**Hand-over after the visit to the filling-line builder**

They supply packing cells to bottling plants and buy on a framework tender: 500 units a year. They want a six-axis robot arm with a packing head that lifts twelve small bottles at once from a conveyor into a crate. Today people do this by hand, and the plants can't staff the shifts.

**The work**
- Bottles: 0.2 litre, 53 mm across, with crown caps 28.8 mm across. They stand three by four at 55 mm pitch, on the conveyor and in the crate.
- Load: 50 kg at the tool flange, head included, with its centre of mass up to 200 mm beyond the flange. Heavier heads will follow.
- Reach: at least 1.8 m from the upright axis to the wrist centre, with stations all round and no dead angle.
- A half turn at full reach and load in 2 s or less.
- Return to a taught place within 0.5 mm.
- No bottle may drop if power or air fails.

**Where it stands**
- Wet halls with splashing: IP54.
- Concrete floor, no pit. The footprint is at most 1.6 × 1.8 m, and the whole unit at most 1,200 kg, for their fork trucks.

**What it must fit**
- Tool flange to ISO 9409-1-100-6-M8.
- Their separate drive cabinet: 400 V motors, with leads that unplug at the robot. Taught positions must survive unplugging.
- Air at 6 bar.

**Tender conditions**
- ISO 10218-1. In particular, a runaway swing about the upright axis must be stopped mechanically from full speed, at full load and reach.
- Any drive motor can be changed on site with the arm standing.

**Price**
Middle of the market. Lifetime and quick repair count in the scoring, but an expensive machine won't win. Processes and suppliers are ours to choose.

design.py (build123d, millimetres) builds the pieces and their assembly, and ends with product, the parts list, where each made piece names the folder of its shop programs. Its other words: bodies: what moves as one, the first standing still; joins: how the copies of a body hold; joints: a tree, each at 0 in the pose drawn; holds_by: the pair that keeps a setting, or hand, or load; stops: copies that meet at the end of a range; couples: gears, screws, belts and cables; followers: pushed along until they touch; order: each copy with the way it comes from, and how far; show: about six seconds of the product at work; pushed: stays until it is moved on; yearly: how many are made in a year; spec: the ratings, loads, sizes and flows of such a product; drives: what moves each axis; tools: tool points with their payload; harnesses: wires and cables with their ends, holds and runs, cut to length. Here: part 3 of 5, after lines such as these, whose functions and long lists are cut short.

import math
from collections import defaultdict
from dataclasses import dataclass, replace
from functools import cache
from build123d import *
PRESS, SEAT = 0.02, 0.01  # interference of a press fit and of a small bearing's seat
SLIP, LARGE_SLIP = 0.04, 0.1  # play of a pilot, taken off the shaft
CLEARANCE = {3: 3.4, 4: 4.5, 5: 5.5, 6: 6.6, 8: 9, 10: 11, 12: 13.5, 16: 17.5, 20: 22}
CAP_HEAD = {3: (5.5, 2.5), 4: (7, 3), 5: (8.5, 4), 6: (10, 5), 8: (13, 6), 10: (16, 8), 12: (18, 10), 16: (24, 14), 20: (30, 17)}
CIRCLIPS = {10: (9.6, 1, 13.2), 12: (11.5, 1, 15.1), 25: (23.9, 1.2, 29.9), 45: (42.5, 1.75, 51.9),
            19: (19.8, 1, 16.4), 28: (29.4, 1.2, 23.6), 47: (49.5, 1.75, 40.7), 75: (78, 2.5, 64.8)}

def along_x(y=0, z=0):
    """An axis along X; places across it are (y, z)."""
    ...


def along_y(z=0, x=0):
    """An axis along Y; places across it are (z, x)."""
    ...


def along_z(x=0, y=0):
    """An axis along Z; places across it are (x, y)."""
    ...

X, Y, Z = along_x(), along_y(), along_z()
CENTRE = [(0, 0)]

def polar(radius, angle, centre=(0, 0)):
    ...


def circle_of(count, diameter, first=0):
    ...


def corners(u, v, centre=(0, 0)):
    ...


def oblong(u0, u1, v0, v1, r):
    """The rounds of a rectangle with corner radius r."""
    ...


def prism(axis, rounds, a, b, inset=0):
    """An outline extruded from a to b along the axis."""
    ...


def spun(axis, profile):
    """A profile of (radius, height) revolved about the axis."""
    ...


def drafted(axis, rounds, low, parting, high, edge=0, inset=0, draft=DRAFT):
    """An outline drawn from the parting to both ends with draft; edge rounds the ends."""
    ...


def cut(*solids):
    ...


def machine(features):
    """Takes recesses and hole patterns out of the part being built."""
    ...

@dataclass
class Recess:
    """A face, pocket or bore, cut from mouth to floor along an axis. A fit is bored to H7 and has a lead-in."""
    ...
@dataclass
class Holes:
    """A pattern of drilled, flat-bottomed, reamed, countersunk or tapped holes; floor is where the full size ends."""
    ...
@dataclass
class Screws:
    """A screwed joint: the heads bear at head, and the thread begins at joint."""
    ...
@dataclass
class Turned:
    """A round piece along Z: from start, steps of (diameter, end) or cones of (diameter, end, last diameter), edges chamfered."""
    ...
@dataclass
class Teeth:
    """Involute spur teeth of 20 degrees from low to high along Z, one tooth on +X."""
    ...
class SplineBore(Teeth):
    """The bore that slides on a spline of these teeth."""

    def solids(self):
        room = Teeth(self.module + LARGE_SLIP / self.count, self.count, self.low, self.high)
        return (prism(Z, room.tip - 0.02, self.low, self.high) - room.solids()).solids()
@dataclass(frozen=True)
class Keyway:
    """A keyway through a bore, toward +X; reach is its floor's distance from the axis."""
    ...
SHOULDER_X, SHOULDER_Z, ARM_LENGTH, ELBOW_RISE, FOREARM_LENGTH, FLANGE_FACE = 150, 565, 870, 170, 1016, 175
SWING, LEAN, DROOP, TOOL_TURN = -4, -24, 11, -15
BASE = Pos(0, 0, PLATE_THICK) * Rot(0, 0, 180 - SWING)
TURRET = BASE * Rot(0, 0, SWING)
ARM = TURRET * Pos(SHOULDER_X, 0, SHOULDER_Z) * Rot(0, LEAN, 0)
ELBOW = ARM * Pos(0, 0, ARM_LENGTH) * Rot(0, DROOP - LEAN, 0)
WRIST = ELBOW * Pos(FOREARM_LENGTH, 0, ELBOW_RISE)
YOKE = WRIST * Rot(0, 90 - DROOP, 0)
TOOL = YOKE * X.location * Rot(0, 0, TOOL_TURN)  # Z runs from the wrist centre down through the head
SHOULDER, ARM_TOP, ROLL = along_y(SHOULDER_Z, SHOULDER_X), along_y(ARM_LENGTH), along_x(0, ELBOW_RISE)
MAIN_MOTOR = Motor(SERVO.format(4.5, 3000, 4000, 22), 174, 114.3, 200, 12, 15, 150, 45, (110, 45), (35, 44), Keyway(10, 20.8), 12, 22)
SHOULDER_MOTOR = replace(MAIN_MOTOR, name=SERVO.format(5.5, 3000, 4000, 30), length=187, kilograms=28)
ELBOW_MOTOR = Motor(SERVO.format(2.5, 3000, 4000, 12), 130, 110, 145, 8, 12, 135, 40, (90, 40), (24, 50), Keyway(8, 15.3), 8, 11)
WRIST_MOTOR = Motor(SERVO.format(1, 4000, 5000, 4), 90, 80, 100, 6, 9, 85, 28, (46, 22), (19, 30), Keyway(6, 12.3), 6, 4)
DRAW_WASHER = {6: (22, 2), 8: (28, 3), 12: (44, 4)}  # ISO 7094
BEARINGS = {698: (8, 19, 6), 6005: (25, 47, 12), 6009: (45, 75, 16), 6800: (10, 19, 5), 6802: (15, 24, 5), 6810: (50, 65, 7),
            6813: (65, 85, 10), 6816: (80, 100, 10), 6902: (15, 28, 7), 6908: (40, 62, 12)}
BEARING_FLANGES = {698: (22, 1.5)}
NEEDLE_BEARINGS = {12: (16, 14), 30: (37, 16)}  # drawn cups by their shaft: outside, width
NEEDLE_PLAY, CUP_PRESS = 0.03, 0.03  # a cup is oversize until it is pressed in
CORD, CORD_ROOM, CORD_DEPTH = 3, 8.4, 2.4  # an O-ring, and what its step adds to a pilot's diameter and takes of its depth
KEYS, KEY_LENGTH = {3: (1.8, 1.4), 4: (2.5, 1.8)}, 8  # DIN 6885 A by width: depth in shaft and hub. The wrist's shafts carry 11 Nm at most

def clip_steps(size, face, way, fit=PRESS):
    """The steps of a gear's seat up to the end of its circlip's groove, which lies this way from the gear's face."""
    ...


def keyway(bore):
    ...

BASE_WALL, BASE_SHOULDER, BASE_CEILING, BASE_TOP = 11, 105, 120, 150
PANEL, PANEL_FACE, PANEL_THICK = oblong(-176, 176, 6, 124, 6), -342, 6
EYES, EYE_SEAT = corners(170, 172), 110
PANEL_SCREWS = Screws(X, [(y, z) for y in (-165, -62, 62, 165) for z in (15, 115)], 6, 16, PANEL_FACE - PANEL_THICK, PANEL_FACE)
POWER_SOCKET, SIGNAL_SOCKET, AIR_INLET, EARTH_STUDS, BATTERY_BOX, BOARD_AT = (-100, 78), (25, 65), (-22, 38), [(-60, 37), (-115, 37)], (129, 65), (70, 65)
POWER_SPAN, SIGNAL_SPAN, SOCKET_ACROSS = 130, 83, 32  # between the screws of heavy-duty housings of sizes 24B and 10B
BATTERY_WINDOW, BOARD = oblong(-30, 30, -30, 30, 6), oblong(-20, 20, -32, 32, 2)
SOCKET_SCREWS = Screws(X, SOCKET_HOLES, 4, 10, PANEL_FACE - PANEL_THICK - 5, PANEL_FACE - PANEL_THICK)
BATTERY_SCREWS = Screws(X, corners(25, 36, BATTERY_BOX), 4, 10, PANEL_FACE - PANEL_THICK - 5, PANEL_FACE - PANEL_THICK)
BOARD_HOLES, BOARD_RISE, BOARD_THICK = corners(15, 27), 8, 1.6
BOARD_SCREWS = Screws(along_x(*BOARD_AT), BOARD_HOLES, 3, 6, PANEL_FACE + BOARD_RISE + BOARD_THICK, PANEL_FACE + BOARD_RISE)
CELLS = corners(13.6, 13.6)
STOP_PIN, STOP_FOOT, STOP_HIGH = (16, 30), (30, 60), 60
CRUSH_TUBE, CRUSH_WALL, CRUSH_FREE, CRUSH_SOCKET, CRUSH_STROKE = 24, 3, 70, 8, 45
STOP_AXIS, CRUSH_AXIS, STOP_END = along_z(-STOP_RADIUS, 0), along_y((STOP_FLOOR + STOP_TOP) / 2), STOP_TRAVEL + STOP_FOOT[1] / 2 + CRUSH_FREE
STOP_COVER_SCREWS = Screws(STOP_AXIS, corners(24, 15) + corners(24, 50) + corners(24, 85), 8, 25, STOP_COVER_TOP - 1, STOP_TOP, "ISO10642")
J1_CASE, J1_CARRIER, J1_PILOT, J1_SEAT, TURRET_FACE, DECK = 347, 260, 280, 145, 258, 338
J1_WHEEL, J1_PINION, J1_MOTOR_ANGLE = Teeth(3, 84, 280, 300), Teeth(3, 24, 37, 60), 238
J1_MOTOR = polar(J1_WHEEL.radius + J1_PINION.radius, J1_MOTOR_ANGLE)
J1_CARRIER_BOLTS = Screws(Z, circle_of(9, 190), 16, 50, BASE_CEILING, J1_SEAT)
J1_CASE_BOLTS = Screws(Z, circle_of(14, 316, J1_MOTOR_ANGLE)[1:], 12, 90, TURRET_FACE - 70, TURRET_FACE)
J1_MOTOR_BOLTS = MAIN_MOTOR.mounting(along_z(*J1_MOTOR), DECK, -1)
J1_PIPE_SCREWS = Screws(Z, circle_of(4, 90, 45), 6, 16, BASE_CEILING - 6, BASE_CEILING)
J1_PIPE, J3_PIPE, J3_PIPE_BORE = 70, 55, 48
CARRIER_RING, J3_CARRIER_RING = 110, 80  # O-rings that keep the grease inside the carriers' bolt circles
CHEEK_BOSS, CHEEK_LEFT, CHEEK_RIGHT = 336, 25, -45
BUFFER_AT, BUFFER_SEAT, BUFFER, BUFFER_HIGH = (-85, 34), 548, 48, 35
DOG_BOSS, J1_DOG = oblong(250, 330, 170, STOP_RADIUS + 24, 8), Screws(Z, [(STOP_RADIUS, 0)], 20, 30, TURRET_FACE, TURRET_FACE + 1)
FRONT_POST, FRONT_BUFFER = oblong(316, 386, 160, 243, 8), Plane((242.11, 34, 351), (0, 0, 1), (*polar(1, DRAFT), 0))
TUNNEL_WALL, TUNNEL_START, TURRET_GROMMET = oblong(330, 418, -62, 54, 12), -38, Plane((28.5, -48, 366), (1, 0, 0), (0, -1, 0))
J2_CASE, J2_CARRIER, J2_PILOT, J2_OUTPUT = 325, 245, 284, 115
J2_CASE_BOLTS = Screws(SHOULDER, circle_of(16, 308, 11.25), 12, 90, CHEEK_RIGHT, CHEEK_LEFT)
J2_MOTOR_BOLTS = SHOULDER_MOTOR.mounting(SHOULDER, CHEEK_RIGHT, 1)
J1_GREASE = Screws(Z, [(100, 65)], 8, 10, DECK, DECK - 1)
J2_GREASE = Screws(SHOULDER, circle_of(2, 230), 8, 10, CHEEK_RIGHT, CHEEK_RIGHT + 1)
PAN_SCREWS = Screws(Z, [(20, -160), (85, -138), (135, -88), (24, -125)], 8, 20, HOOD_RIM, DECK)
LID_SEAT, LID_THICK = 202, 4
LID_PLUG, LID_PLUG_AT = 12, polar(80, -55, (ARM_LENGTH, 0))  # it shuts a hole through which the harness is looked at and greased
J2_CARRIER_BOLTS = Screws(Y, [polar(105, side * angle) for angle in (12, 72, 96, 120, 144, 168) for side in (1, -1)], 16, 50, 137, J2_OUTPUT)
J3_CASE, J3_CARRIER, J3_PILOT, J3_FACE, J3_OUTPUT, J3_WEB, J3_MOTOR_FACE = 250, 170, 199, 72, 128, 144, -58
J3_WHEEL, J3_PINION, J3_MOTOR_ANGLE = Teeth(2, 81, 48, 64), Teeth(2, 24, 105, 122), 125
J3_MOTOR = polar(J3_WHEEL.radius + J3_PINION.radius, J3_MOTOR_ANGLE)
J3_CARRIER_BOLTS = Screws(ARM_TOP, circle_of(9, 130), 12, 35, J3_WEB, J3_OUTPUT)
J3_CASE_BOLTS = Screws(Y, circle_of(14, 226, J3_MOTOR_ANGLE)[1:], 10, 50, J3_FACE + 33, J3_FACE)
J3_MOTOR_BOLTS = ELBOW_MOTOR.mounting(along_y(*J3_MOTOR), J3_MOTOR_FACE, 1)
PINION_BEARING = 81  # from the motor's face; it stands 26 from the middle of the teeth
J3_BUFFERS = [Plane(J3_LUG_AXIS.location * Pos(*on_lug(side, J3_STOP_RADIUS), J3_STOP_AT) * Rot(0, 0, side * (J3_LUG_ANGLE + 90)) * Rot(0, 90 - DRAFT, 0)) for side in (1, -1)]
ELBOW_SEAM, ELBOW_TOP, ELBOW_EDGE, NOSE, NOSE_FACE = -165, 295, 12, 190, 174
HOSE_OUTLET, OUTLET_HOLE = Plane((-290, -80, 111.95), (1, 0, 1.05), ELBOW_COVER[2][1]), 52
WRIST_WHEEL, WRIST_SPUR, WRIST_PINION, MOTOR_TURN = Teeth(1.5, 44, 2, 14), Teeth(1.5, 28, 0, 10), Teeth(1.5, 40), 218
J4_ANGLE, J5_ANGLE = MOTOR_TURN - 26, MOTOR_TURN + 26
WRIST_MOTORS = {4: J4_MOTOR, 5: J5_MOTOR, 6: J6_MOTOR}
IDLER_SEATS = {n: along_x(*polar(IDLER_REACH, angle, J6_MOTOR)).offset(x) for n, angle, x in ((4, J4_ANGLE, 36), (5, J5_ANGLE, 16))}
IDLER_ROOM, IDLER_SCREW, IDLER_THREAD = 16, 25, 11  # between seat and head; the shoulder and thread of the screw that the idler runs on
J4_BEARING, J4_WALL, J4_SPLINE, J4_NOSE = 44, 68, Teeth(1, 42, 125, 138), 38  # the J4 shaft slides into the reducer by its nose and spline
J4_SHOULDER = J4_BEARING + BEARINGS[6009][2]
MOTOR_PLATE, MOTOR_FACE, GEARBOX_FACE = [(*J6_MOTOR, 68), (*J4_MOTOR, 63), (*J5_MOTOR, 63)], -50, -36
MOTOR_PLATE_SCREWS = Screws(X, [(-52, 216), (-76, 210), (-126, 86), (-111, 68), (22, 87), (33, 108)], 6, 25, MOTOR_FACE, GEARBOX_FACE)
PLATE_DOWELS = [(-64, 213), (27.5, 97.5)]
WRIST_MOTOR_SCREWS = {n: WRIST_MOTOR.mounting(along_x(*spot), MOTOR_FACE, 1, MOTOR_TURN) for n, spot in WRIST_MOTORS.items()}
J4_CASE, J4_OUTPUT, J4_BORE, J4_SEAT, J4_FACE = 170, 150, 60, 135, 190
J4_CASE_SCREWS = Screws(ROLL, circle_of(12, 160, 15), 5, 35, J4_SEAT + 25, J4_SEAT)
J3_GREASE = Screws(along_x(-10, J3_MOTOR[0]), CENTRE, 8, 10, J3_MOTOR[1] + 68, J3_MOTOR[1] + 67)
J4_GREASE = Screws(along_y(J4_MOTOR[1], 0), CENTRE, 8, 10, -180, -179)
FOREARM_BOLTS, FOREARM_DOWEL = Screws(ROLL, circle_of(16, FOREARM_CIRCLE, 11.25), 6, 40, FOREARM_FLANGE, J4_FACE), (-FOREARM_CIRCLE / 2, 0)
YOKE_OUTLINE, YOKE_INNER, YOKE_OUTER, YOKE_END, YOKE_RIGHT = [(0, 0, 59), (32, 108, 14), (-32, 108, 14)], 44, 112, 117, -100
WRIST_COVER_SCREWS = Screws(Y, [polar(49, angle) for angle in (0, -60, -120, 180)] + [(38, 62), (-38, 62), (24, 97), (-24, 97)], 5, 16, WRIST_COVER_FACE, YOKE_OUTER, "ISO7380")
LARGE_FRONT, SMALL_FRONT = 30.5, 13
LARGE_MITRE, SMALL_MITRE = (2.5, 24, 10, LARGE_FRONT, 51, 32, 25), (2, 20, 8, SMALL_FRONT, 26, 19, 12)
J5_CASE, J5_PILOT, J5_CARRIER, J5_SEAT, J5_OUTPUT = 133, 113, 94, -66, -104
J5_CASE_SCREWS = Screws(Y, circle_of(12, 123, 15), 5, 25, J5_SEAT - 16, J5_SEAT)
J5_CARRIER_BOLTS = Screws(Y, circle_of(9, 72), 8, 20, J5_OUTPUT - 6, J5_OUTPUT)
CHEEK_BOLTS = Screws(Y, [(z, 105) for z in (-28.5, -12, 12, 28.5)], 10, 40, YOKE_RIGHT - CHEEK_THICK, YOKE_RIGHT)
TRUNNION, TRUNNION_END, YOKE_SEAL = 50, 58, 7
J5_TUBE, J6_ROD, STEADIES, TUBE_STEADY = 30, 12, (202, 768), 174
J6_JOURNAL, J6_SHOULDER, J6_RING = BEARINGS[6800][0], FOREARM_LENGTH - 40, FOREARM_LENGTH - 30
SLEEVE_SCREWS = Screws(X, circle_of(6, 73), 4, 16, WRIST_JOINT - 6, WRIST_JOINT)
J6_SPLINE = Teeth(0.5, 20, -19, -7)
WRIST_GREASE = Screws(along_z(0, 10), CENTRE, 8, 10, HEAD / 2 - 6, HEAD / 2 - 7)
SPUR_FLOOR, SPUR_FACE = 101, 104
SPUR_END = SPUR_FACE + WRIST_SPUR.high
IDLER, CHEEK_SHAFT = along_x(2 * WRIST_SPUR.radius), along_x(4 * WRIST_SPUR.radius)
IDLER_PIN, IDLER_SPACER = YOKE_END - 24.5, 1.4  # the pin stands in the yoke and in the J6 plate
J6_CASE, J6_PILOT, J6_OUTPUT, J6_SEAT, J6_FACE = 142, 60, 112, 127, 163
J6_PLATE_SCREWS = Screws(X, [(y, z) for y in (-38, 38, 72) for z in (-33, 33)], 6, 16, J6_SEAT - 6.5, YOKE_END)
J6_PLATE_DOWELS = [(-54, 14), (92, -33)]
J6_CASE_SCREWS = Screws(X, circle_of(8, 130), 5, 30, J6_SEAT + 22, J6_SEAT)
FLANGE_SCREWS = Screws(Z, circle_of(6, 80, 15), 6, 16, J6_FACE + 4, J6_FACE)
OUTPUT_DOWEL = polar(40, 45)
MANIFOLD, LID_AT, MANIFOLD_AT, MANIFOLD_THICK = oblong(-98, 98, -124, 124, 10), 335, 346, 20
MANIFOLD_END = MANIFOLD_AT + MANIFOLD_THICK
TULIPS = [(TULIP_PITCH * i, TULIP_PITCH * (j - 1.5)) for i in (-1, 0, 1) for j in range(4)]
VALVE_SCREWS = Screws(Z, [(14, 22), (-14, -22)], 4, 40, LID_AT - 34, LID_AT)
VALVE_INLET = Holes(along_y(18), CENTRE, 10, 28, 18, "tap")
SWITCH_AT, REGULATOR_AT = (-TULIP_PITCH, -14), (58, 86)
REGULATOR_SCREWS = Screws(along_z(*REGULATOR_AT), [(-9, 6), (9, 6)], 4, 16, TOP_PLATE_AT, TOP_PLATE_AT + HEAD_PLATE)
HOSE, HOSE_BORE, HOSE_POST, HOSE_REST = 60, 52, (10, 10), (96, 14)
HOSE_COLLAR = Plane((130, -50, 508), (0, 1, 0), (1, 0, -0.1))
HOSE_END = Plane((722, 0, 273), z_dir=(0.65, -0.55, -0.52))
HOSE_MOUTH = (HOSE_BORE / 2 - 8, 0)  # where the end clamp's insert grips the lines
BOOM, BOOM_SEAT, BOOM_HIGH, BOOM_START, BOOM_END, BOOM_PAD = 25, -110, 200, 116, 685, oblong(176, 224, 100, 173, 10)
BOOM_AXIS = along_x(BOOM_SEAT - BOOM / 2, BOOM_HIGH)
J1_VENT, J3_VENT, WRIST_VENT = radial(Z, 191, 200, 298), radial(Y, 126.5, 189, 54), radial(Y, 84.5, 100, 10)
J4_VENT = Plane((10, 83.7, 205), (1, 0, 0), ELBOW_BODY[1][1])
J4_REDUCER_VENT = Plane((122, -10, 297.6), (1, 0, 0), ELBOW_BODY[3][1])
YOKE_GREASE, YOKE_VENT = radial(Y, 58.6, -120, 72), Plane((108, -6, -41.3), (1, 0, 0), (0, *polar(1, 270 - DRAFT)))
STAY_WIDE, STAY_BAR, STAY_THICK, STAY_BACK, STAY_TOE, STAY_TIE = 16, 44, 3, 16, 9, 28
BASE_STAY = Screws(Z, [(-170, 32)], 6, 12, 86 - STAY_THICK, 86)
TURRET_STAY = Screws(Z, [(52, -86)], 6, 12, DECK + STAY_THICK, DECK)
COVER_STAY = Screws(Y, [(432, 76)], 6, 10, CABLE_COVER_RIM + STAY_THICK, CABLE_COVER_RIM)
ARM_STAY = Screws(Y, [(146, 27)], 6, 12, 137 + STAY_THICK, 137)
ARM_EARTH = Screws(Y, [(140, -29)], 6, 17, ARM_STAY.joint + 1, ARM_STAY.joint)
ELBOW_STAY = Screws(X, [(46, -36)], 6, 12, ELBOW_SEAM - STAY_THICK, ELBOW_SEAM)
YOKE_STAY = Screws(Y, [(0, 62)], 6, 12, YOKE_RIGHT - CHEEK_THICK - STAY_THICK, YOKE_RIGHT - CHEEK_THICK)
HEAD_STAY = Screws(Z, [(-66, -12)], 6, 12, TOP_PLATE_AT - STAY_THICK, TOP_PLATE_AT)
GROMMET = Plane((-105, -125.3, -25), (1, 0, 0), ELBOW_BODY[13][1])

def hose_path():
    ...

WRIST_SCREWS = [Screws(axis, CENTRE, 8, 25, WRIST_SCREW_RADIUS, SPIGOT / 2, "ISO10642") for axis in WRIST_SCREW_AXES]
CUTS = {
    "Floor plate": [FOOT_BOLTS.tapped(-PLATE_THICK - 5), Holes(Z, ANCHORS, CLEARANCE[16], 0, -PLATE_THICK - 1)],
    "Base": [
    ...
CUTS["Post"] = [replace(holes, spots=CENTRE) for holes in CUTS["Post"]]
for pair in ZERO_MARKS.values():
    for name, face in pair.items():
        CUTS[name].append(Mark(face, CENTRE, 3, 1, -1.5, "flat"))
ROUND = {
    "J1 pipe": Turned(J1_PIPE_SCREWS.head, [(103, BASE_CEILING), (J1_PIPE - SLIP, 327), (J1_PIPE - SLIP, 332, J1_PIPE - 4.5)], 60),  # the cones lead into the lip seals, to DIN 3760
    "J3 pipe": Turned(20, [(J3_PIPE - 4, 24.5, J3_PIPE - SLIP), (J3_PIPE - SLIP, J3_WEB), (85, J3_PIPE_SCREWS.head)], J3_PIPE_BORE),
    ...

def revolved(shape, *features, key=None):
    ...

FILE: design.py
# ---------------------------------------------------------------- bought pieces


@cache
def make_screw(standard, size, length):
    head, socket = CAP_HEAD[size]
    r = size / 2
    top = {"ISO4762": [(r, 0), (head / 2, 0), (head / 2, 0.9 * size), (0.44 * head, size), (0, size)],
           "ISO7380": [(r, 0), (0.88 * size, 0), (0.8 * size, 0.22 * size), (0.42 * size, 0.55 * size), (0, 0.55 * size)],
           "ISO4026": [(r, 0), (0, 0)], "ISO10642": [(r, -0.62 * size), (1.12 * size, 0), (0, 0)]}[standard]
    with BuildPart() as screw:
        add(spun(Z, [(0, -length), (r - 0.6, -length), (r, 0.6 - length), *top]))
        with BuildSketch(Z.offset(top[-1][1])):
            RegularPolygon(socket / 2 * {"ISO4762": 1, "ISO4026": 2 / 3}.get(standard, 0.8), 6, major_radius=False)
        extrude(amount=-0.4 * size, mode=Mode.SUBTRACT)
    return screw.part


@cache
def make_ring(bore, outside, width):
    """A washer, lip seal, cell, pin or bearing ring."""
    with BuildPart() as ring:
        add(spun(Z, [(bore / 2, 0), (outside / 2, 0), (outside / 2, width), (bore / 2, width)]))
        chamfer(ring.edges().filter_by(GeomType.CIRCLE), 0.25)
    return ring.part


@cache
def make_bearing(number, inner):
    """The inner ring, or the outer ring with the balls and both rubber seals."""
    bore, outside, width = BEARINGS[number]
    race, land = (bore + share * (outside - bore) for share in (0.32, 0.68))
    seals = spun(Z, [(race / 2 + 0.05, 0.3), (land / 2, 0.3), (land / 2, width - 0.3), (race / 2 + 0.05, width - 0.3)])
    flange = [make_ring(outside - 1, *BEARING_FLANGES[number])] if number in BEARING_FLANGES else []
    raceway, balls = (Pos(0, 0, width / 2) * Solid.make_torus((bore + outside) / 4, (outside - bore) / 7 - play) for play in (0, 0.04))
    return make_ring(bore, race, width) - raceway if inner else make_ring(land, outside, width) + [seals, balls, *flange]


@cache
def make_needle_bearing(shaft):
    outside, width = NEEDLE_BEARINGS[shaft]
    return make_ring(shaft + NEEDLE_PLAY, outside + CUP_PRESS, width)


@cache
def make_circlip(size):  # without its lugs
    groove, thick, edge = CIRCLIPS[size]
    with BuildPart() as clip:
        with BuildSketch():
            Circle(max(groove, edge) / 2)
            Circle(min(groove, edge) / 2, mode=Mode.SUBTRACT)
            Rectangle(size, size / 6, align=(Align.MIN, Align.CENTER), mode=Mode.SUBTRACT)
        extrude(amount=thick)
    return clip.part


@cache
def make_o_ring(bore):
    with BuildPart() as ring:
        Torus((bore + CORD) / 2, CORD / 2)
    return ring.part


@cache
def make_key(width):
    with BuildPart() as key:
        with BuildSketch(X):
            SlotOverall(KEY_LENGTH, width, rotation=90)
        extrude(amount=width)
    return key.part


@cache
def make_mitre(module, count, face, front, back, hub, bore):
    """A lapped stock mitre gear with straight teeth; bore, hub and keyway are finished to order."""
    cone, side = module * count / math.sqrt(2), math.sqrt(0.5)
    small = 1 - face / cone
    at = lambda height, scale=1: ((cone + height) * side * scale, (cone - height) * side * scale)
    spur = Teeth(module, count * math.sqrt(2))
    flank = [polar(r, 180 / spur.count - half, (-cone, 0)) for r, half in spur.flank()]
    flank.append((1.3 * module, flank[-1][1] + 0.2 * module))
    gap = [Vector(at(h)[0], w, at(h)[1]) for h, w in flank + [(h, -w) for h, w in flank[::-1]]]
    heel, toe = at(-3.6 * module), at(-1.8 * module, small)
    with BuildPart() as gear:
        add(spun(Z, [(bore / 2, front), (toe[0] - 1, front), toe, at(module, small), at(module), heel, (hub / 2, heel[1]), (hub / 2, back), (bore / 2 + 0.4, back), (bore / 2, back - 0.4)]))
        with PolarLocations(0, count, 180 / count):
            add(Solid.make_loft([Wire.make_polygon([p * scale for p in gap]) for scale in (small - 0.05, 1.05)], ruled=True), mode=Mode.SUBTRACT)
        machine([keyway(bore)])
    return gear.part


def octagon(across, corner, low, high):
    a, b = across / 2 - 3, across / 2 - corner
    return prism(Z, [(u, v, 3) for u, v in ((a, b), (b, a), (-b, a), (-a, b), (-a, -b), (-b, -a), (b, -a), (a, -b))], low, high)


@cache
def make_motor(motor, part):
    """The frame, stator, rotor, brake or encoder of a servo motor."""
    shaft, reach = motor.shaft
    pack, gap, back = 0.86 * motor.flange, 0.55 * motor.flange, -motor.length - motor.brake
    power, feedback = motor.sockets()
    with BuildPart() as piece:
        if part == "frame":
            add(octagon(motor.flange, 0.07 * motor.flange, -motor.thick, 0))
            add(octagon(motor.flange - 1, 0.31 * motor.flange, -motor.length, -motor.thick))
            add(prism(Z, motor.pilot - SLIP, 0, 5))
            cut(prism(Z, pack, -motor.length, -motor.thick), prism(Z, shaft + 6.1, -motor.thick, 5))
            machine([motor.mounting(Z, 0, 1).clear()])
        elif part == "stator":
            add(Turned(6 - motor.length, [(pack, -motor.thick)], gap + 1.5).solid())
        elif part == "rotor":
            steps = [(12, back + 10), (gap, back + 16), (shaft, 4 - motor.length), (gap, -motor.thick - 0.1), (shaft + 6, 6), (shaft - PRESS, reach)]
            add(Turned(back - 12, steps).solid())
            add(motor.keyway.key(9, reach - 3))
            machine([motor.draw_hole()])
        elif part == "brake":
            add(octagon(motor.flange - 1, 0.31 * motor.flange, back, -motor.length))
            add(prism(power, 0.1 * motor.flange + 10, -12, 0))
            cut(prism(Z, gap + 4, back + 9.7, back + 16.3), prism(Z, shaft + 0.1, back, -motor.length))
        else:
            add(drafted(Z, motor.cap[0], back - motor.cap[1], back, back, 5))
            add(prism(feedback, 14, -8, 0))
            cut(prism(Z, motor.cap[0] - 16, back - 16, back))
    return piece.part


# Reducers: the type, then for each part its shape, holes, key and kilograms. Lengths and bolt circles only come near the
# catalogue's. The inputs of J1 to J3 are the toothed hubs that are sold with them; their teeth are not drawn
REDUCERS = {
    "J1": ("hollow cycloidal reducer RV-200C, 34.86:1, 1960 Nm, with main bearings and seal", {
        "case": (Turned(154, [(J1_CASE, TURRET_FACE), (J1_PILOT - LARGE_SLIP, 266)], [(260.1, 190), (276.1, 220), (260.1, 266)]), [J1_CASE_BOLTS.sunk(34), J1_CASE_BOLTS.clear()], None, 25),
        "output": (Turned(J1_SEAT, [(J1_CARRIER - LARGE_SLIP, 190.05), (276, 219.95), (250, 240)], [(78, 229), (88, 230), (100, 240)]), [J1_CARRIER_BOLTS.tapped()], None, 29),
        "input": (Turned(230, [(80, 240), (86, 244), (98, 280), (90 + 3 * PRESS, 300), (86, 304), (80, 314)], 73), [], Keyway(10, 48.3).key(281, 299), 1.6)}),
    "J2": ("cycloidal reducer RV-320E, 129:1, 3136 Nm, with main bearings and seal", {
        "case": (Turned(-10, [(J2_PILOT - LARGE_SLIP, CHEEK_LEFT), (J2_CASE, 50), (282, 90)], [(245.1, 20), (262.1, 60), (245.1, 90)]), [J2_CASE_BOLTS.own.tapped(51)], None, 17),
        "output": (Turned(-6, [(240, 20.05), (262, 59.95), (J2_CARRIER - LARGE_SLIP, J2_OUTPUT)], 60), [J2_CARRIER_BOLTS.own.tapped()], None, 26),
        "input": (Turned(CHEEK_RIGHT + 6, [(58, 105)], [(35, CHEEK_RIGHT + 45), (46, 105)]), [SHOULDER_MOTOR.keyway], None, 1.3)}),
    "J3": ("hollow cycloidal reducer RV-120C, 36.75:1, 1176 Nm, with main bearings and seal", {
        "case": (Turned(66, [(J3_PILOT - LARGE_SLIP, J3_FACE), (J3_CASE, 116)], [(172, 92), (186.1, 108), (170.1, 116)]), [J3_CASE_BOLTS.own.sunk(11), J3_CASE_BOLTS.own.clear()], None, 10),
        "output": (Turned(84, [(166, 92.05), (186, 107.95), (J3_CARRIER - SLIP, J3_OUTPUT)], [(85, 94), (76, 95), (62, J3_OUTPUT)]), [J3_CARRIER_BOLTS.own.tapped()], None, 9),
        "input": (Turned(35, [(65, 45), (71, 48), (72 + 3 * PRESS, 64), (80, 82), (71, 84), (65, 94)], 58), [], Keyway(8, 39.3).key(49, 63), 0.7)}),
    "J4": ("hollow-shaft cycloidal reducer size 170, 69:1, 420 Nm, tilting moment 2000 Nm, with splined input, bearings, lip seals and pilot O-ring", {
        "case": (Turned(122, [(136, J4_SEAT), (J4_CASE - SLIP, 160)], [(103, 138), (152.1, 150), (148.1, 160)]), [J4_CASE_SCREWS.own.clear()], None, 2.4),
        "output": (Turned(124, [(102, 138.05), (152, 149.95), (148, 161), (J4_OUTPUT - SLIP, J4_FACE)], [(99, 172), (J4_BORE, J4_FACE)]),
                   [FOREARM_BOLTS.own.tapped(), Holes(Z, [FOREARM_DOWEL], 6, J4_FACE, J4_FACE - 10, "ream")], None, 3.6),
        "input": (Turned(J4_SPLINE.low, [(98, 150)], [(45, J4_SPLINE.low + 2, 39), (39, J4_SPLINE.high + 1), (J4_NOSE, 150)]),
                  [SplineBore(J4_SPLINE.module, J4_SPLINE.count, J4_SPLINE.low, J4_SPLINE.high + 1)], None, 1)}),
    "J5": ("cycloidal reducer RV-25N, 81:1, 245 Nm, with main and input bearings, lip seal and pilot O-ring", {
        "case": (Turned(-96, [(110, -82), (J5_CASE, J5_SEAT), (J5_PILOT - SLIP, -50)], [(94.1, -84), (102.1, -64), (94.1, -50)]), [J5_CASE_SCREWS.own.clear()], None, 1.5),
        "output": (Turned(J5_OUTPUT, [(J5_CARRIER - SLIP, -83.95), (102, -64.05), (92, -52)], [(0, -98), (40.1, -86), (34.1, -52)]), [J5_CARRIER_BOLTS.own.tapped()], None, 2.1),
        "input": (Turned(-97.95, [(40, -86.05), (34, -51), *clip_steps(25, -LARGE_FRONT, 1), (25 + PRESS, -27)]), [], keyway(25).key(-48, -33), 0.4)}),
    "J6": ("strain wave reducer size 32, 80:1, 153 Nm, with crossed-roller and input bearings, lip seal and pilot O-ring", {
        "case": (Turned(119, [(J6_PILOT - SLIP, J6_SEAT), (J6_CASE, 157)], [(20.1, 131.9), (83, 141), (116.1, 149), (112.1, 157)]), [J6_CASE_SCREWS.own.sunk(8), J6_CASE_SCREWS.own.clear()], None, 1.7),
        "output": (Turned(133, [(82, 141.05), (116, 148.95), (J6_OUTPUT - SLIP, J6_FACE)], [(79, 142), (0, J6_FACE)]),
                   [FLANGE_SCREWS.tapped(), Holes(Z, [OUTPUT_DOWEL], 6, J6_FACE, J6_FACE - 10, "ream")], None, 1.2),
        "input": (Turned(SPUR_FACE - 2.3, [*clip_steps(12, SPUR_FACE, -1), (12 + PRESS, SPUR_END), (20, 132), (78, 141.9)]), [], keyway(12).key(SPUR_FACE + 1, SPUR_END - 1), 0.3)}),
}


def make_reducer(joint, part):
    shape, holes, key, _ = REDUCERS[joint][1][part]
    return revolved(shape, *holes, key=key)


@cache
def make_eyebolt():  # DIN 580 M16
    with BuildPart() as eyebolt:
        add(spun(Z, [(0, -27), (8, -27), (8, 0), (17.5, 0), (17.5, 6), (12, 13), (0, 13)]))
        with Locations((0, 0, 32)):
            Torus(24.5, 7, rotation=(90, 0, 0))
    return eyebolt.part


@cache
def make_buffer(diameter, high, edge=8):
    with BuildPart() as buffer:
        add(drafted(Z, diameter, 0, 0, high, edge))
        add(prism(Z, 10, -16, 0))
    return buffer.part


@cache
def make_socket(span):
    """A heavy-duty bulkhead housing with its insert and two locking levers; Z points out of the panel."""
    half = span / 2
    with BuildPart() as socket:
        add(prism(Z, oblong(-21.5, 21.5, -half - 5, half + 5, 4), 0, 5))
        add(prism(Z, oblong(-18.5, 18.5, 8.5 - half, half - 8.5, 4), 5, 28))
        add(prism(Z, oblong(-17, 17, 12 - half, half - 12, 2), -6, 0))
        lever = prism(Z, oblong(-28.5, 28.5, half - 27, half + 17, 5), 8, 24) - prism(Z, oblong(-23, 23, half - 35, half + 8, 3), 8, 24)
        lever += prism(along_x(half - 19, 13), 8, -26, 26)
        with PolarLocations(0, 2):
            add(lever)
        machine([Holes(Z, corners(SOCKET_ACROSS / 2, half), 4.5, 5, 0)])
    return socket.part


def make_cabinet_plug(span):  # without the pegs for the levers
    half = span / 2
    with BuildPart() as plug:
        add(drafted(Z, oblong(-21.5, 21.5, 5 - half, half - 5, 7), 18, 18, 84, 3))
        add(Turned(84, [(36, 94), (33, 112)]).solid())
        cut(prism(Z, oblong(-18.5, 18.5, 8.5 - half, half - 8.5, 4), 18, 28))
    return plug.part


def make_battery_box():
    with BuildPart() as box:
        add(prism(Z, oblong(-33, 33, -42, 42, 5), 0, 5))
        add(prism(Z, BATTERY_WINDOW, -48, 0, 0.5))
        machine([Holes(Z, corners(25, 36), 4.5, 5, 0), Holes(Z, CELLS, 26.4, 5, -45, "flat"), Holes(Z, CENTRE, 4, 5, -5, "tap")])
    return box.part


def make_battery_lid():
    with BuildPart() as lid:
        add(drafted(Z, BATTERY_WINDOW, 5, 5, 9, 2))
        Hole(CLEARANCE[4] / 2)
    return lid.part


def make_valve():
    """A 3/2 solenoid valve whose outlet is in its foot; Z points up from the lid."""
    with BuildPart() as valve:
        add(prism(Z, oblong(-20, 20, -28, 28, 3), 0, 34))
        add(prism(Z, oblong(-15, 15, -72, -26, 3), 3, 33))
        cut(prism(Z, 6, 0, 21), prism(along_y(18), 5, 0, 28))
        machine([Holes(Z, [(-x, y) for x, y in VALVE_SCREWS.spots], 4.5, 34, 0), VALVE_INLET])
    return valve.part


def make_regulator():
    with BuildPart() as regulator:
        add(prism(Z, oblong(-20, 20, -20, 20, 4), 0, 40))
        add(Turned(40, [(30, 46), (34, 66)]).solid())
        add(prism(along_y(22), 40, 20, 36))
        add([prism(along_x(y, 22), 13, -32, -20) for y in (-9, 9)])
        machine([Holes(Z, REGULATOR_SCREWS.spots, 4, 0, 9, "tap")])
    return regulator.part


def make_hose():
    path = hose_path()
    with BuildPart() as hose:
        with BuildSketch(Plane(path @ 0, z_dir=path % 0)):
            Circle(HOSE / 2)
            Circle(HOSE_BORE / 2, mode=Mode.SUBTRACT)
        sweep(path=path)
    return hose.part


def conduit_clamp(foot, ring, wall, wide):
    """A split collar on a ball-jointed arm, in the elbow's frame."""
    ball, saddle = foot.offset(24).origin, ring.from_local_coords((0, -40, 0))
    with BuildPart() as collar:
        add(spun(foot, [(0, -14), (5, -14), (5, 0), (12, 0), (12, 5), (8, 14), (0, 14)]))
        with Locations(ball):
            Sphere(19)
        add(prism(Plane(ball, z_dir=saddle - ball), 14, 0, (saddle - ball).length))
        add(prism(ring, [(0, 0, HOSE / 2 + wall), (0, -40, 12)], -wide / 2, wide / 2))
        cut(prism(ring, HOSE, -30, 30))
    return collar.part


def make_hose_collar():
    return conduit_clamp(along_z(*HOSE_POST).offset(ELBOW_TOP + ROUND["Hose post"].end), HOSE_COLLAR, 8, 44)


def make_hose_end_clamp():
    collar = conduit_clamp(BOOM_AXIS.offset(BOOM_END), Plane(HOSE_END.offset(-10).origin, HOSE_END.z_dir.cross(Vector(-0.7, -0.65, -0.2)), HOSE_END.z_dir), 5, 24)
    with BuildPart() as clamp:
        add(collar)
        add(prism(HOSE_END, HOSE + 4, 0, 8))
        machine([Holes(HOSE_END, [HOSE_MOUTH], 11, 11, -1, "flat")])
    return clamp.part


FITTINGS = {
    # The coupling is clamped on the J6 motor and carries the splined end of the J6 shaft; its slit and screws are not drawn
    "Coupling": (Turned(MOTOR_FACE + 6, [(32, J6_SPLINE.high)], [(19, J6_SPLINE.low), (9.2, J6_SPLINE.high - 1.5), (9.2, J6_SPLINE.high, 12.2)]),
                 Recess(X, oblong(-3, 3, MOTOR_FACE, J6_SPLINE.low, 1), 0, WRIST_MOTOR.keyway.reach), SplineBore(**vars(J6_SPLINE))),
    "Grommet": (Turned(-13, [(25, 0), (32, 3)], [(20, -4, 10), (10, 3)]),),
    "Turret grommet": (Turned(-12, [(25, 0), (32, 3)], [(22, -3, 15), (15, 3)]),),
    "Lid plug": (Turned(-LID_THICK - 3, [(LID_PLUG, 0), (18, 3)], [(7, 0), (0, 3)]),),
    "Check valve": (Turned(-8, [(10, 0), (16, 20), (13, 30)], 4),),
    "Wheel nut": (Turned(-4, [(36, 2)], 24), Holes(Z, circle_of(4, 37), 5, 2, -4, "flat")),
    "Air inlet": (Turned(-14, [(10, 0), (16, 6), (13, 20)], 4),),
    "Idler screw": (Turned(-IDLER_SCREW - IDLER_THREAD, [(6, -IDLER_SCREW), (BEARINGS[698][0] - PRESS, 0), (13, 5.5)]), Recess(Z, [(*spot, 0) for spot in circle_of(6, 4.6)], 5.5, 2.2)),
    "Earth stud": (Turned(-16, [(6, 0), (12, 5), (6, 18)]),),
    "Standoff": (Turned(-4, [(3, 0), (5.5, BOARD_RISE)], [(0, 2), (3, BOARD_RISE)]),),
    "Pressure switch": (Turned(-8, [(10, 0), (20, 26)]),),
    "Hose outlet": (Turned(-13, [(50, 0), (74, 10), (70, 44)], [(0, 12), (HOSE, 44)]),),
}


@cache
def make_fitting(name):
    return revolved(*FITTINGS[name])


# ---------------------------------------------------------------- places and order of assembly
# Screws and studs are set with threadlocker, which also seals the threads that go through. The motor plate, J6 plate,
# wrist spigot, lids, panel, elbow cover, and the cable cover with its back are bedded in flange sealant. Neither these nor the grease are drawn

places, bodies, joins, screws_used = defaultdict(list), defaultdict(list), [], set()
UP, DOWN, FLIP = (0, 0, 1), (0, 0, -1), Rot(180, 0, 0)


def point(frame, *local):
    return list((frame * Pos(*local)).position)


def direction(frame, *local):
    return list((frame * Pos(*local)).position - frame.position)


def way_in(frame, way, travel, path):
    return {"path": [direction(frame, *move) for move in path]} if path else {"from": direction(frame, *way), "travel": travel}


def put(piece, body, frames, way=UP, travel=200, path=None, **held):
    """Places copies of a piece, and gives their step. way and path are in the first frame; held names a join and its partner."""
    frames, names = frames if isinstance(frames, list) else [frames], []
    for frame in frames:
        places[piece].append(frame)
        names.append(f"{piece}-{len(places[piece])}")
    bodies[body].extend(names)
    joins.extend([name, partner, kind] for name in names for kind, partner in held.items())
    return {"put": names, **way_in(frames[0], way, travel, path)}


def together(*steps):
    return {**steps[0], "put": [name for step in steps for name in step["put"]]}


def group(name, frame, way, travel, *steps, path=None):
    return [{"group": name, "steps": list(steps)}, {"put": ["@" + name], **way_in(frame, way, travel, path)}]


def screw(body, frame, screws, travel=None, path=None):
    screws_used.add((screws.standard, screws.size, screws.length))
    name = f"{SCREW_NAMES[screws.standard]} M{screws.size}x{screws.length}"
    return put(name, body, [frame * place for place in screws.places()], UP, travel or screws.length + 40, path)


def bearing(number, frame, z, way, inner, outer, travel=120):
    """inner and outer: each ring's body and the copy that it sits on or in; a ring without one floats."""
    rings = (("inner", inner), ("outer", outer))
    return together(*(put(f"Bearing {number} {ring}", body, frame * Pos(0, 0, z), way, travel, **({"press": seat} if seat else {})) for ring, (body, seat) in rings))


def key(body, frame, seat, travel=20):
    z = (seat.rounds[0][1] + seat.rounds[1][1]) / 2
    return put(KEY_NAMES[2 * seat.rounds[0][2]], body, frame * Pos(seat.floor, 0, z), (1, 0, 0), travel)


def circlip(size, body, frame, face, way, travel=60, path=None):
    """A circlip against a gear's or a bearing's face; it comes from the way in which it lies."""
    return put(f"Circlip {size}", body, frame * Pos(0, 0, face - (way < 0) * CIRCLIPS[size][1]), (0, 0, way), travel, path)


def o_ring(pilot, body, frame, face, way):
    return put(f"O-ring {int(pilot)}", body, frame * Pos(0, 0, face + way * CORD_DEPTH / 2), (0, 0, -way), 40)


def vent_plug(body, frame, mouth):
    return put("Vent plug", body, frame * mouth.offset(-0.5).location, UP, 40)


def reducer(joint, way, **parts):
    return together(*(put(f"{joint} reducer {part}", body, frame, way) for part, (body, frame) in parts.items()))


def motor(size, body, rotor, frame, turning):
    return together(*(put(f"{size} motor {part}", *((rotor, turning) if part == "rotor" else (body, frame)), DOWN) for part in MOTOR_PARTS))


def draw_screw(size, body, frame):
    """The washer and screw that hold a pinion on its motor."""
    thread, seat = MOTORS[size].draw, MOTORS[size].shaft[1] + 1
    return [put(f"Draw washer M{thread}", body, frame * Pos(0, 0, seat)), screw(body, frame, Screws(Z, CENTRE, thread, 20, seat + DRAW_WASHER[thread][1], seat), 160)]


def mesh_turn(wheel, pinion, angle, wheel_turn=0):
    """The turn of a pinion that stands at this angle from its wheel."""
    return angle + 180 + 180 / pinion.count + (angle - wheel_turn) * wheel.count / pinion.count


def meshing(*gears):
    return Rot(0, 0, mesh_turn(*gears))


def idler(body, carrier, frame, pin=None):
    """An idler on its two bearings, between spacers; the frame stands on its seat."""
    gear = frame * Pos(0, 0, (IDLER_ROOM - WRIST_SPUR.high) / 2)
    first, wheel = put("Idler spacer", carrier, frame * Pos(0, 0, 0.05)), put("Idler gear", body, gear)
    bearings = [bearing(698, face, -BEARING_FLANGES[698][1], DOWN, (carrier, pin), (body, wheel["put"][0])) for face in (gear, gear * Pos(0, 0, WRIST_SPUR.high) * FLIP)]
    return [first, *group(body, frame, UP, 40, wheel, *bearings), put("Idler spacer", carrier, frame * Pos(0, 0, IDLER_ROOM - IDLER_SPACER - 0.05))]

def gearbox_idler(n):
    """The idler is stacked on its shoulder screw, which then goes into the housing."""
    head = IDLER_AT[n] * Pos(0, 0, -IDLER_ROOM)
    return group(f"J{n} idler on its screw", head, DOWN, 230, put("Idler screw", "elbow", head * FLIP), *idler(f"J{n} idler", "elbow", head))


def stay(name, body):
    frame, screws, _ = STAYS[name]
    return [put("Cable stay", body, stay_frame(name), UP, 30), screw(body, frame, screws)]


def stay_frame(name):
    frame, screws, turn = STAYS[name]
    return frame * screws.places()[0] * Pos(0, 0, -STAY_THICK) * Rot(0, 0, turn)


SCREW_NAMES = {"ISO4762": "Cap screw", "ISO7380": "Button screw", "ISO10642": "Countersunk screw"}
KEY_NAMES = {3: "Small key", 4: "Key"}
MOTORS = {"Main": MAIN_MOTOR, "Shoulder": SHOULDER_MOTOR, "Elbow": ELBOW_MOTOR, "Wrist": WRIST_MOTOR}
MOTOR_PARTS = {"frame": 0.2, "stator": 0.38, "rotor": 0.24, "brake": 0.15, "encoder": 0.03}  # shares of the mass
STAYS = {"base": (BASE, BASE_STAY, -90), "turret": (TURRET, TURRET_STAY, 0), "cover": (TURRET, COVER_STAY, 130),
         "arm": (ARM, ARM_STAY, 90), "elbow": (ELBOW, ELBOW_STAY, 0), "yoke": (YOKE, YOKE_STAY, 90), "head": (TOOL, HEAD_STAY, 0)}

J2_AXIS, J2_OUT, J3_AXIS, J3_OUT = TURRET * SHOULDER.location, ARM * Y.location, ELBOW * Y.location, ARM * ARM_TOP.location
J4_AXIS, J5_AXIS, J5_OUT, J6_AXIS = ELBOW * ROLL.location, WRIST * Y.location, YOKE * Y.location, YOKE * X.location
SHAFTS = J4_AXIS * Rot(0, 0, 180)  # the long shafts, with their keys toward the open side of the wrist head
APEX = SHAFTS * Pos(0, 0, FOREARM_LENGTH)
J5_INPUT, CROSS_SHAFT = J5_AXIS * Rot(0, 0, 180 / LARGE_MITRE[1]), J5_AXIS * Rot(0, 0, 180 / SMALL_MITRE[1])
CHEEK_TURN = -((90 - DROOP) % (360 / SMALL_MITRE[1]))  # what the wrist's bend has rolled the J6 train on
CHEEK_AXIS, J6_INPUT = YOKE * CHEEK_SHAFT.location * Rot(0, 0, CHEEK_TURN), J6_AXIS * Rot(0, 0, CHEEK_TURN)
IDLER_AXIS = YOKE * IDLER.location * Rot(0, 0, 180 / WRIST_SPUR.count - CHEEK_TURN)
MOTOR_AXES = {1: TURRET * Pos(*J1_MOTOR, DECK), 2: J2_AXIS * Pos(0, 0, CHEEK_RIGHT), 3: J3_AXIS * Pos(*J3_MOTOR, J3_MOTOR_FACE),
              **{n: ELBOW * X.location * Pos(*spot, MOTOR_FACE) for n, spot in WRIST_MOTORS.items()}}
MOTOR_AT = {1: MOTOR_AXES[1] * Rot(0, 0, -90) * FLIP, 2: MOTOR_AXES[2] * Rot(0, 0, 180), 3: MOTOR_AXES[3] * Rot(0, 0, -90),
            **{n: MOTOR_AXES[n] * Rot(0, 0, MOTOR_TURN + 90) for n in WRIST_MOTORS}}
ROTOR_AT = {1: MOTOR_AXES[1] * meshing(J1_WHEEL, J1_PINION, J1_MOTOR_ANGLE) * FLIP, 2: MOTOR_AXES[2],
            3: MOTOR_AXES[3] * meshing(J3_WHEEL, J3_PINION, J3_MOTOR_ANGLE), 6: MOTOR_AXES[6],
            **{n: MOTOR_AXES[n] * meshing(WRIST_SPUR, WRIST_PINION, angle, mesh_turn(WRIST_WHEEL, WRIST_SPUR, angle, 180)) for n, angle in ((4, J4_ANGLE), (5, J5_ANGLE))}}
IDLER_AT = {n: ELBOW * IDLER_SEATS[n].location * meshing(WRIST_WHEEL, WRIST_SPUR, angle, 180) for n, angle in ((4, J4_ANGLE), (5, J5_ANGLE))}
TULIP_AT = [TOOL * Pos(*spot, MANIFOLD_END) for spot in TULIPS]
STOP_AT = BASE * STOP_AXIS.location
ARM_EARTH_AT = J2_OUT * Pos(*ARM_EARTH.spots[0], ARM_EARTH.joint)
CRUSH_AT = [STOP_AT * CRUSH_AXIS.location * turn * Pos(0, 0, STOP_FOOT[1] / 2 - CRUSH_SOCKET) for turn in (FLIP, Location())]
UPRIGHT = Rot(0, 180, 0)
VALVE_AT, REGULATOR_ON, SWITCH_ON = TOOL * Pos(0, 0, LID_AT) * UPRIGHT, TOOL * Pos(*REGULATOR_AT, REGULATOR_SCREWS.joint), TOOL * Pos(*SWITCH_AT, LID_AT) * UPRIGHT
BOARD_ON, OUTLET_AT = BASE * X.location * Pos(*BOARD_AT, PANEL_FACE), ELBOW * HOSE_OUTLET.location


def on_panel(spot):
    return BASE * X.location * Pos(*spot, PANEL_SCREWS.head) * FLIP


SOCKET_AT = {"power": on_panel(POWER_SOCKET) * Rot(0, 0, 90), "signal": on_panel(SIGNAL_SOCKET)}
CHECK_VALVE_AT = VALVE_AT * VALVE_INLET.axis.offset(VALVE_INLET.mouth).location

turret_steps = [
    put("Turret", "turret", TURRET),
    put("J1 lip seal", "turret", TURRET * Pos(0, 0, 318), DOWN, press="Turret-1"),
    bearing(6816, TURRET, 304, DOWN, ("J1 gear", "J1 reducer input-1"), ("turret", "Turret-1")),
    o_ring(J1_PILOT, "turret", TURRET, TURRET_FACE, 1),
    *group("J1 drive", TURRET, DOWN, 200,
           put("J1 reducer input", "J1 gear", TURRET),
           put("J1 centre gear", "J1 gear", TURRET, press="J1 reducer input-1"),
           bearing(6816, TURRET, 230, DOWN, ("J1 gear", "J1 reducer input-1"), ("base", "J1 reducer output-1")),
           reducer("J1", DOWN, case=("turret", TURRET), output=("base", BASE))),
    screw("turret", TURRET, J1_CASE_BOLTS), screw("turret", TURRET, J1_DOG),
    put("Turret grommet", "turret", TURRET * TURRET_GROMMET.location, UP, 40, press="Turret-1")]

pedestal_steps = [
    put("Base", "base", BASE), put("Eyebolt", "base", [BASE * Pos(*spot, EYE_SEAT) for spot in EYES]),
    *group("stop pin", BASE, UP, 60, put("Stop pin", "J1 stop", STOP_AT), *(put("Crush tube", "J1 stop", frame, glue="Stop pin-1") for frame in CRUSH_AT)),
    put("Stop cover", "base", BASE), screw("base", BASE, STOP_COVER_SCREWS),
    o_ring(CARRIER_RING, "base", BASE, J1_SEAT, -1), *group("turret", TURRET, UP, 200, *turret_steps),
    screw("base", BASE, J1_CARRIER_BOLTS, 180),
    o_ring(J1_PIPE, "base", BASE, BASE_CEILING, 1), put("J1 pipe", "base", BASE, DOWN, 360), screw("base", BASE, J1_PIPE_SCREWS, 150), *stay("base", "base")]

shoulder_steps = [
    o_ring(J2_PILOT, "turret", J2_AXIS, CHEEK_LEFT, -1),
    reducer("J2", UP, case=("turret", J2_AXIS), output=("lower arm", J2_OUT)), screw("turret", TURRET, J2_CASE_BOLTS),
    put("Hood pan", "turret", TURRET, (0, -1, 0)), screw("turret", TURRET, PAN_SCREWS), *stay("turret", "turret"),
    o_ring(MAIN_MOTOR.pilot, "turret", MOTOR_AXES[1], 0, -1),
    *group("J1 motor", TURRET, UP, 420, motor("Main", "turret", "J1 rotor", MOTOR_AT[1], ROTOR_AT[1]),
           put("J1 pinion", "J1 rotor", ROTOR_AT[1]), *draw_screw("Main", "J1 rotor", ROTOR_AT[1]), path=[(0, 0, 80), (0, -300, 0)]),
    screw("turret", TURRET, J1_MOTOR_BOLTS),
    o_ring(SHOULDER_MOTOR.pilot, "turret", MOTOR_AXES[2], 0, 1),
    *group("J2 motor", J2_AXIS, DOWN, 200, motor("Shoulder", "turret", "J2 rotor", MOTOR_AT[2], ROTOR_AT[2]),
           put("J2 reducer input", "J2 rotor", J2_AXIS), *draw_screw("Shoulder", "J2 rotor", ROTOR_AT[2])),
    screw("turret", TURRET, J2_MOTOR_BOLTS), screw("turret", TURRET, J1_GREASE), screw("turret", TURRET, J2_GREASE), vent_plug("turret", TURRET, J1_VENT),
    put("Stop buffer", "turret", TURRET * Pos(*BUFFER_AT, BUFFER_SEAT)), put("Stop buffer", "turret", TURRET * FRONT_BUFFER.location),
    *group("lower arm", ARM, (0, 1, 0), 200, put("Lower arm", "lower arm", ARM),
           o_ring(CARRIER_RING, "lower arm", J2_OUT, J2_OUTPUT, 1), o_ring(J3_CARRIER_RING, "lower arm", J3_OUT, J3_OUTPUT, 1)),
    screw("lower arm", ARM, J2_CARRIER_BOLTS, 130), *stay("arm", "lower arm"), put("Earth stud", "lower arm", ARM_EARTH_AT)]

elbow_steps = [
    put("Elbow housing", "elbow", ELBOW),
    put("J3 lip seal", "elbow", J3_AXIS * Pos(0, 0, 25), press="Elbow housing-1"),
    bearing(6813, J3_AXIS, 35, UP, ("J3 gear", "J3 reducer input-1"), ("elbow", "Elbow housing-1")),
    o_ring(J3_PILOT, "elbow", J3_AXIS, J3_FACE, -1),
    *group("J3 drive", J3_AXIS, UP, 150,
           put("J3 reducer input", "J3 gear", J3_AXIS),
           put("J3 centre gear", "J3 gear", J3_AXIS, DOWN, press="J3 reducer input-1"),
           bearing(6813, J3_AXIS, 84, UP, ("J3 gear", "J3 reducer input-1"), ("lower arm", "J3 reducer output-1")),
           reducer("J3", UP, case=("elbow", J3_AXIS), output=("lower arm", J3_OUT))),
    screw("elbow", ELBOW, J3_CASE_BOLTS),
    o_ring(ELBOW_MOTOR.pilot, "elbow", MOTOR_AXES[3], 0, 1),
    *group("J3 motor", J3_AXIS, DOWN, 280, motor("Elbow", "elbow", "J3 rotor", MOTOR_AT[3], ROTOR_AT[3]),
           *group("J3 input", ROTOR_AT[3], UP, 80, put("J3 pinion", "J3 rotor", ROTOR_AT[3]),
                  bearing(6908, ROTOR_AT[3], PINION_BEARING, DOWN, ("J3 rotor", "J3 pinion-1"), ("elbow", "Elbow housing-1"))),
           *draw_screw("Elbow", "J3 rotor", ROTOR_AT[3])),
    screw("elbow", ELBOW, J3_MOTOR_BOLTS), screw("elbow", ELBOW, J3_GREASE), screw("elbow", ELBOW, J4_GREASE),
    *(vent_plug("elbow", ELBOW, mouth) for mouth in (J3_VENT, J4_VENT, J4_REDUCER_VENT)),
    *(put("J3 buffer", "elbow", ELBOW * seat.location, path=[(0, 0, 17), (-60, 0, 0)]) for seat in J3_BUFFERS),
    put("Plate dowel", "elbow", [ELBOW * X.location * Pos(*spot, GEARBOX_FACE - 11) for spot in PLATE_DOWELS], DOWN, press="Elbow housing-1"),
    put("Grommet", "elbow", ELBOW * GROMMET.location, UP, 40, press="Elbow housing-1")]  # its ribs grip the hole

long_shaft_steps = [
    put("J5 shaft", "J5 shaft", SHAFTS),
    *(put("Needle bearing 12", "J5 shaft", SHAFTS * Pos(0, 0, z), way, 380, press="J5 shaft-1") for z, way in zip(STEADIES, (DOWN, UP))),
    *(bearing(6005, APEX, z, UP, ("J5 shaft", "J5 shaft-1"), ("forearm", None)) for z in (-75, -63)),
    *(key("J5 shaft", SHAFTS, seat) for seat in CUTS["J5 shaft"] if isinstance(seat, Recess)),
    put("Bearing sleeve", "forearm", APEX), circlip(47, "forearm", APEX, -75, -1, FOREARM_LENGTH),
    put("Wrist lip seal", "forearm", APEX * Pos(0, 0, -87), DOWN, FOREARM_LENGTH, press="Bearing sleeve-1"),
    put("Large mitre gear", "J5 shaft", APEX * FLIP, DOWN, press="J5 shaft-1"), circlip(25, "J5 shaft", APEX, -LARGE_FRONT, 1),
    *group("inner shaft", SHAFTS, UP, 1050,
           put("J6 shaft", "J6 shaft", SHAFTS),
           *(bearing(6800, SHAFTS, z, UP, ("J6 shaft", "J6 shaft-1"), ("J5 shaft", None)) for z in (J6_SHOULDER, J6_RING - BEARINGS[6800][2])),
           put("Mitre shim", "J6 shaft", SHAFTS * Pos(0, 0, J6_RING), UP, 40), *(key("J6 shaft", SHAFTS, seat) for seat in CUTS["J6 shaft"])),
    circlip(19, "J5 shaft", SHAFTS, J6_RING, 1),
    put("J6 mitre gear", "J6 shaft", APEX * FLIP, DOWN, press="J6 shaft-1"), circlip(J6_JOURNAL, "J6 shaft", APEX, -SMALL_FRONT, 1)]

# The cross shaft's gears are pressed on in line, through the open bore of the reducer, with an anvil under the shaft's other end
head_steps = [
    put("Wrist head", "forearm", WRIST),
    *group("cross shaft", CROSS_SHAFT, UP, 80,
           put("Cross shaft", "cross shaft", CROSS_SHAFT),
           *(bearing(6902, CROSS_SHAFT, z, way, ("cross shaft", "Cross shaft-1"), ("forearm", "Wrist head-1")) for z, way in ((30, DOWN), (46, UP))),
           *(key("cross shaft", CROSS_SHAFT, seat) for seat in CUTS["Cross shaft"])),
    circlip(28, "forearm", J5_AXIS, 53, 1),
    put("Small mitre gear", "cross shaft", CROSS_SHAFT, DOWN, press="Cross shaft-1"), circlip(12, "cross shaft", CROSS_SHAFT, SMALL_FRONT, -1, 130),
    put("Small mitre gear", "cross shaft", CROSS_SHAFT * Pos(0, 0, CHEEK_SHAFT.origin.Y) * FLIP, DOWN, press="Cross shaft-1"),
    circlip(12, "cross shaft", CROSS_SHAFT, CHEEK_SHAFT.origin.Y - SMALL_FRONT, 1),
    *group("long shafts", SHAFTS, DOWN, 220, *long_shaft_steps), screw("forearm", WRIST, SLEEVE_SCREWS),
    *group("J5 drive", J5_AXIS, DOWN, 100,
           reducer("J5", DOWN, case=("forearm", J5_AXIS), output=("yoke", J5_OUT), input=("J5 input", J5_INPUT)),
           put("Large mitre gear", "J5 input", J5_INPUT * FLIP, DOWN, press="J5 reducer input-1"), circlip(25, "J5 input", J5_INPUT, -LARGE_FRONT, 1)),
    screw("forearm", WRIST, J5_CASE_SCREWS), screw("forearm", WRIST, WRIST_GREASE), vent_plug("forearm", WRIST, WRIST_VENT)]

# The cheek shaft is pressed into its mitre gear on a horn that reaches in under the cover's opening
yoke_steps = [
    put("Yoke", "yoke", YOKE), *(vent_plug("yoke", YOKE, mouth) for mouth in (YOKE_GREASE, YOKE_VENT)),
    bearing(6810, J5_OUT, YOKE_INNER + YOKE_SEAL, DOWN, ("forearm", "Wrist head-1"), ("yoke", "Yoke-1")),
    put("Yoke lip seal", "yoke", J5_OUT * Pos(0, 0, YOKE_INNER - 0.5), DOWN, press="Yoke-1"),
    *group("cheek shaft", CHEEK_AXIS, UP, 130,
           put("Cheek shaft", "cheek shaft", CHEEK_AXIS),
           bearing(6802, CHEEK_AXIS, 32, DOWN, ("cheek shaft", "Cheek shaft-1"), ("yoke", "Yoke-1")),
           bearing(6902, CHEEK_AXIS, 90, UP, ("cheek shaft", "Cheek shaft-1"), ("yoke", "Yoke-1")),
           *(key("cheek shaft", CHEEK_AXIS, seat) for seat in CUTS["Cheek shaft"])),
    circlip(28, "yoke", CHEEK_AXIS, 97, 1),
    put("Wrist spur gear", "cheek shaft", CHEEK_AXIS * Pos(0, 0, SPUR_FACE), press="Cheek shaft-1"), circlip(12, "cheek shaft", CHEEK_AXIS, SPUR_END, 1),
    put("Small mitre gear", "cheek shaft", CHEEK_AXIS, path=[(0, 0, -18), (70, 0, 0)], press="Cheek shaft-1"),
    circlip(12, "cheek shaft", CHEEK_AXIS, SMALL_FRONT, -1, path=[(0, 0, -8), (70, 0, 0)]),
    put("Wrist dowel", "yoke", [J6_AXIS * Pos(*spot, YOKE_END - 11) for spot in J6_PLATE_DOWELS], press="Yoke-1"),
    put("Dowel", "yoke", IDLER_AXIS * Pos(0, 0, IDLER_PIN), press="Yoke-1"),
    *idler("idler", "yoke", IDLER_AXIS * Pos(0, 0, SPUR_FLOOR), "Dowel-1"),
    put("J6 plate", "yoke", YOKE, (1, 0, 0)), screw("yoke", YOKE, J6_PLATE_SCREWS),
    *group("J6 drive", J6_AXIS, UP, 60,
           reducer("J6", UP, case=("yoke", J6_AXIS), output=("tool", TOOL), input=("J6 input", J6_INPUT)),
           put("Wrist spur gear", "J6 input", J6_INPUT * Pos(0, 0, SPUR_FACE), DOWN, press="J6 reducer input-1"), circlip(12, "J6 input", J6_INPUT, SPUR_FACE, -1)),
    screw("yoke", YOKE, J6_CASE_SCREWS),
    put("Plate dowel", "tool", TOOL * Pos(*OUTPUT_DOWEL, J6_FACE - 10), press="J6 reducer output-1"),
    put("Tool flange", "tool", TOOL), screw("tool", TOOL, FLANGE_SCREWS)]

wrist_steps = [
    *head_steps, *group("yoke", J5_OUT, UP, 200, *yoke_steps),
    put("Yoke cheek", "yoke", YOKE, (0, -1, 0)), screw("yoke", YOKE, J5_CARRIER_BOLTS), screw("yoke", YOKE, CHEEK_BOLTS), *stay("yoke", "yoke"),
    put("Wrist gasket", "yoke", YOKE, (0, 1, 0)), put("Wrist cover", "yoke", YOKE, (0, 1, 0)), screw("yoke", YOKE, WRIST_COVER_SCREWS)]

forearm_steps = [
    *group("outer shaft", J4_AXIS, UP, 200,
           put("J4 shaft", "J4 shaft", SHAFTS),
           bearing(6009, J4_AXIS, J4_BEARING, DOWN, ("J4 shaft", "J4 shaft-1"), ("elbow", None)),
           *(key("J4 shaft", SHAFTS, seat) for seat in CUTS["J4 shaft"]),
           put("J4 wheel", "J4 shaft", SHAFTS, DOWN, press="J4 shaft-1"), circlip(45, "J4 shaft", SHAFTS, ROUND["J4 wheel"].start, -1),
           put("Shaft lip seal", "J4 shaft", SHAFTS * Pos(0, 0, 38), DOWN, press="J4 shaft-1"),
           put("Needle bearing 30", "J4 shaft", SHAFTS * Pos(0, 0, 21), DOWN, press="J4 shaft-1")),
    circlip(75, "elbow", J4_AXIS, J4_SHOULDER, 1, 160),
    reducer("J4", UP, case=("elbow", J4_AXIS), output=("forearm", J4_AXIS), input=("J4 shaft", SHAFTS)), screw("elbow", ELBOW, J4_CASE_SCREWS),
    put("Plate dowel", "forearm", J4_AXIS * Pos(*FOREARM_DOWEL, J4_FACE - 10), press="J4 reducer output-1"),
    *group("forearm", J4_AXIS, UP, 200, put("Forearm", "forearm", J4_AXIS), put("Steady bush", "forearm", J4_AXIS, DOWN, press="Forearm-1"),
           put("Steady bearing", "forearm", J4_AXIS * Pos(0, 0, TUBE_STEADY), DOWN, press="Steady bush-1")),
    screw("forearm", ELBOW, FOREARM_BOLTS, 720),
    *group("wrist", J4_AXIS, UP, 920, *wrist_steps), *(screw("forearm", WRIST, screws) for screws in WRIST_SCREWS),
    *gearbox_idler(4), put("J5 wheel", "J5 shaft", SHAFTS, DOWN), put("Wheel nut", "J5 shaft", SHAFTS, DOWN), *gearbox_idler(5),
    put("Motor plate", "elbow", ELBOW, (-1, 0, 0)), screw("elbow", ELBOW, MOTOR_PLATE_SCREWS, 180)]
for n, rotor in ((5, "J5 rotor"), (4, "J4 rotor"), (6, "J6 shaft")):
    bench_steps = [motor("Wrist", "elbow", rotor, MOTOR_AT[n], ROTOR_AT[n])]
    if n < 6:
        bench_steps += [put(f"J{n} pinion", rotor, ROTOR_AT[n]), *draw_screw("Wrist", rotor, ROTOR_AT[n])]
    else:
        bench_steps.append(put("Coupling", rotor, J4_AXIS, clamp="Wrist motor rotor-3"))
    forearm_steps += [o_ring(WRIST_MOTOR.pilot, "elbow", MOTOR_AXES[n], 0, 1), *group(f"J{n} motor", J4_AXIS, DOWN, 230, *bench_steps), screw("elbow", ELBOW, WRIST_MOTOR_SCREWS[n], 180)]
forearm_steps += stay("elbow", "elbow")

panel_steps = [
    put("Connector panel", "base", BASE),
    put("Power socket", "base", SOCKET_AT["power"]), put("Socket", "base", SOCKET_AT["signal"]), screw("base", BASE, SOCKET_SCREWS),
    put("Battery box", "base", on_panel(BATTERY_BOX)), screw("base", BASE, BATTERY_SCREWS),
    put("Air inlet", "base", on_panel(AIR_INLET)), put("Earth stud", "base", [on_panel(spot) for spot in EARTH_STUDS]),
    put("Standoff", "base", [BOARD_ON * Pos(*spot) for spot in BOARD_HOLES]),
    put("Backup board", "base", BOARD_ON * Pos(0, 0, BOARD_RISE)), screw("base", BASE, BOARD_SCREWS)]
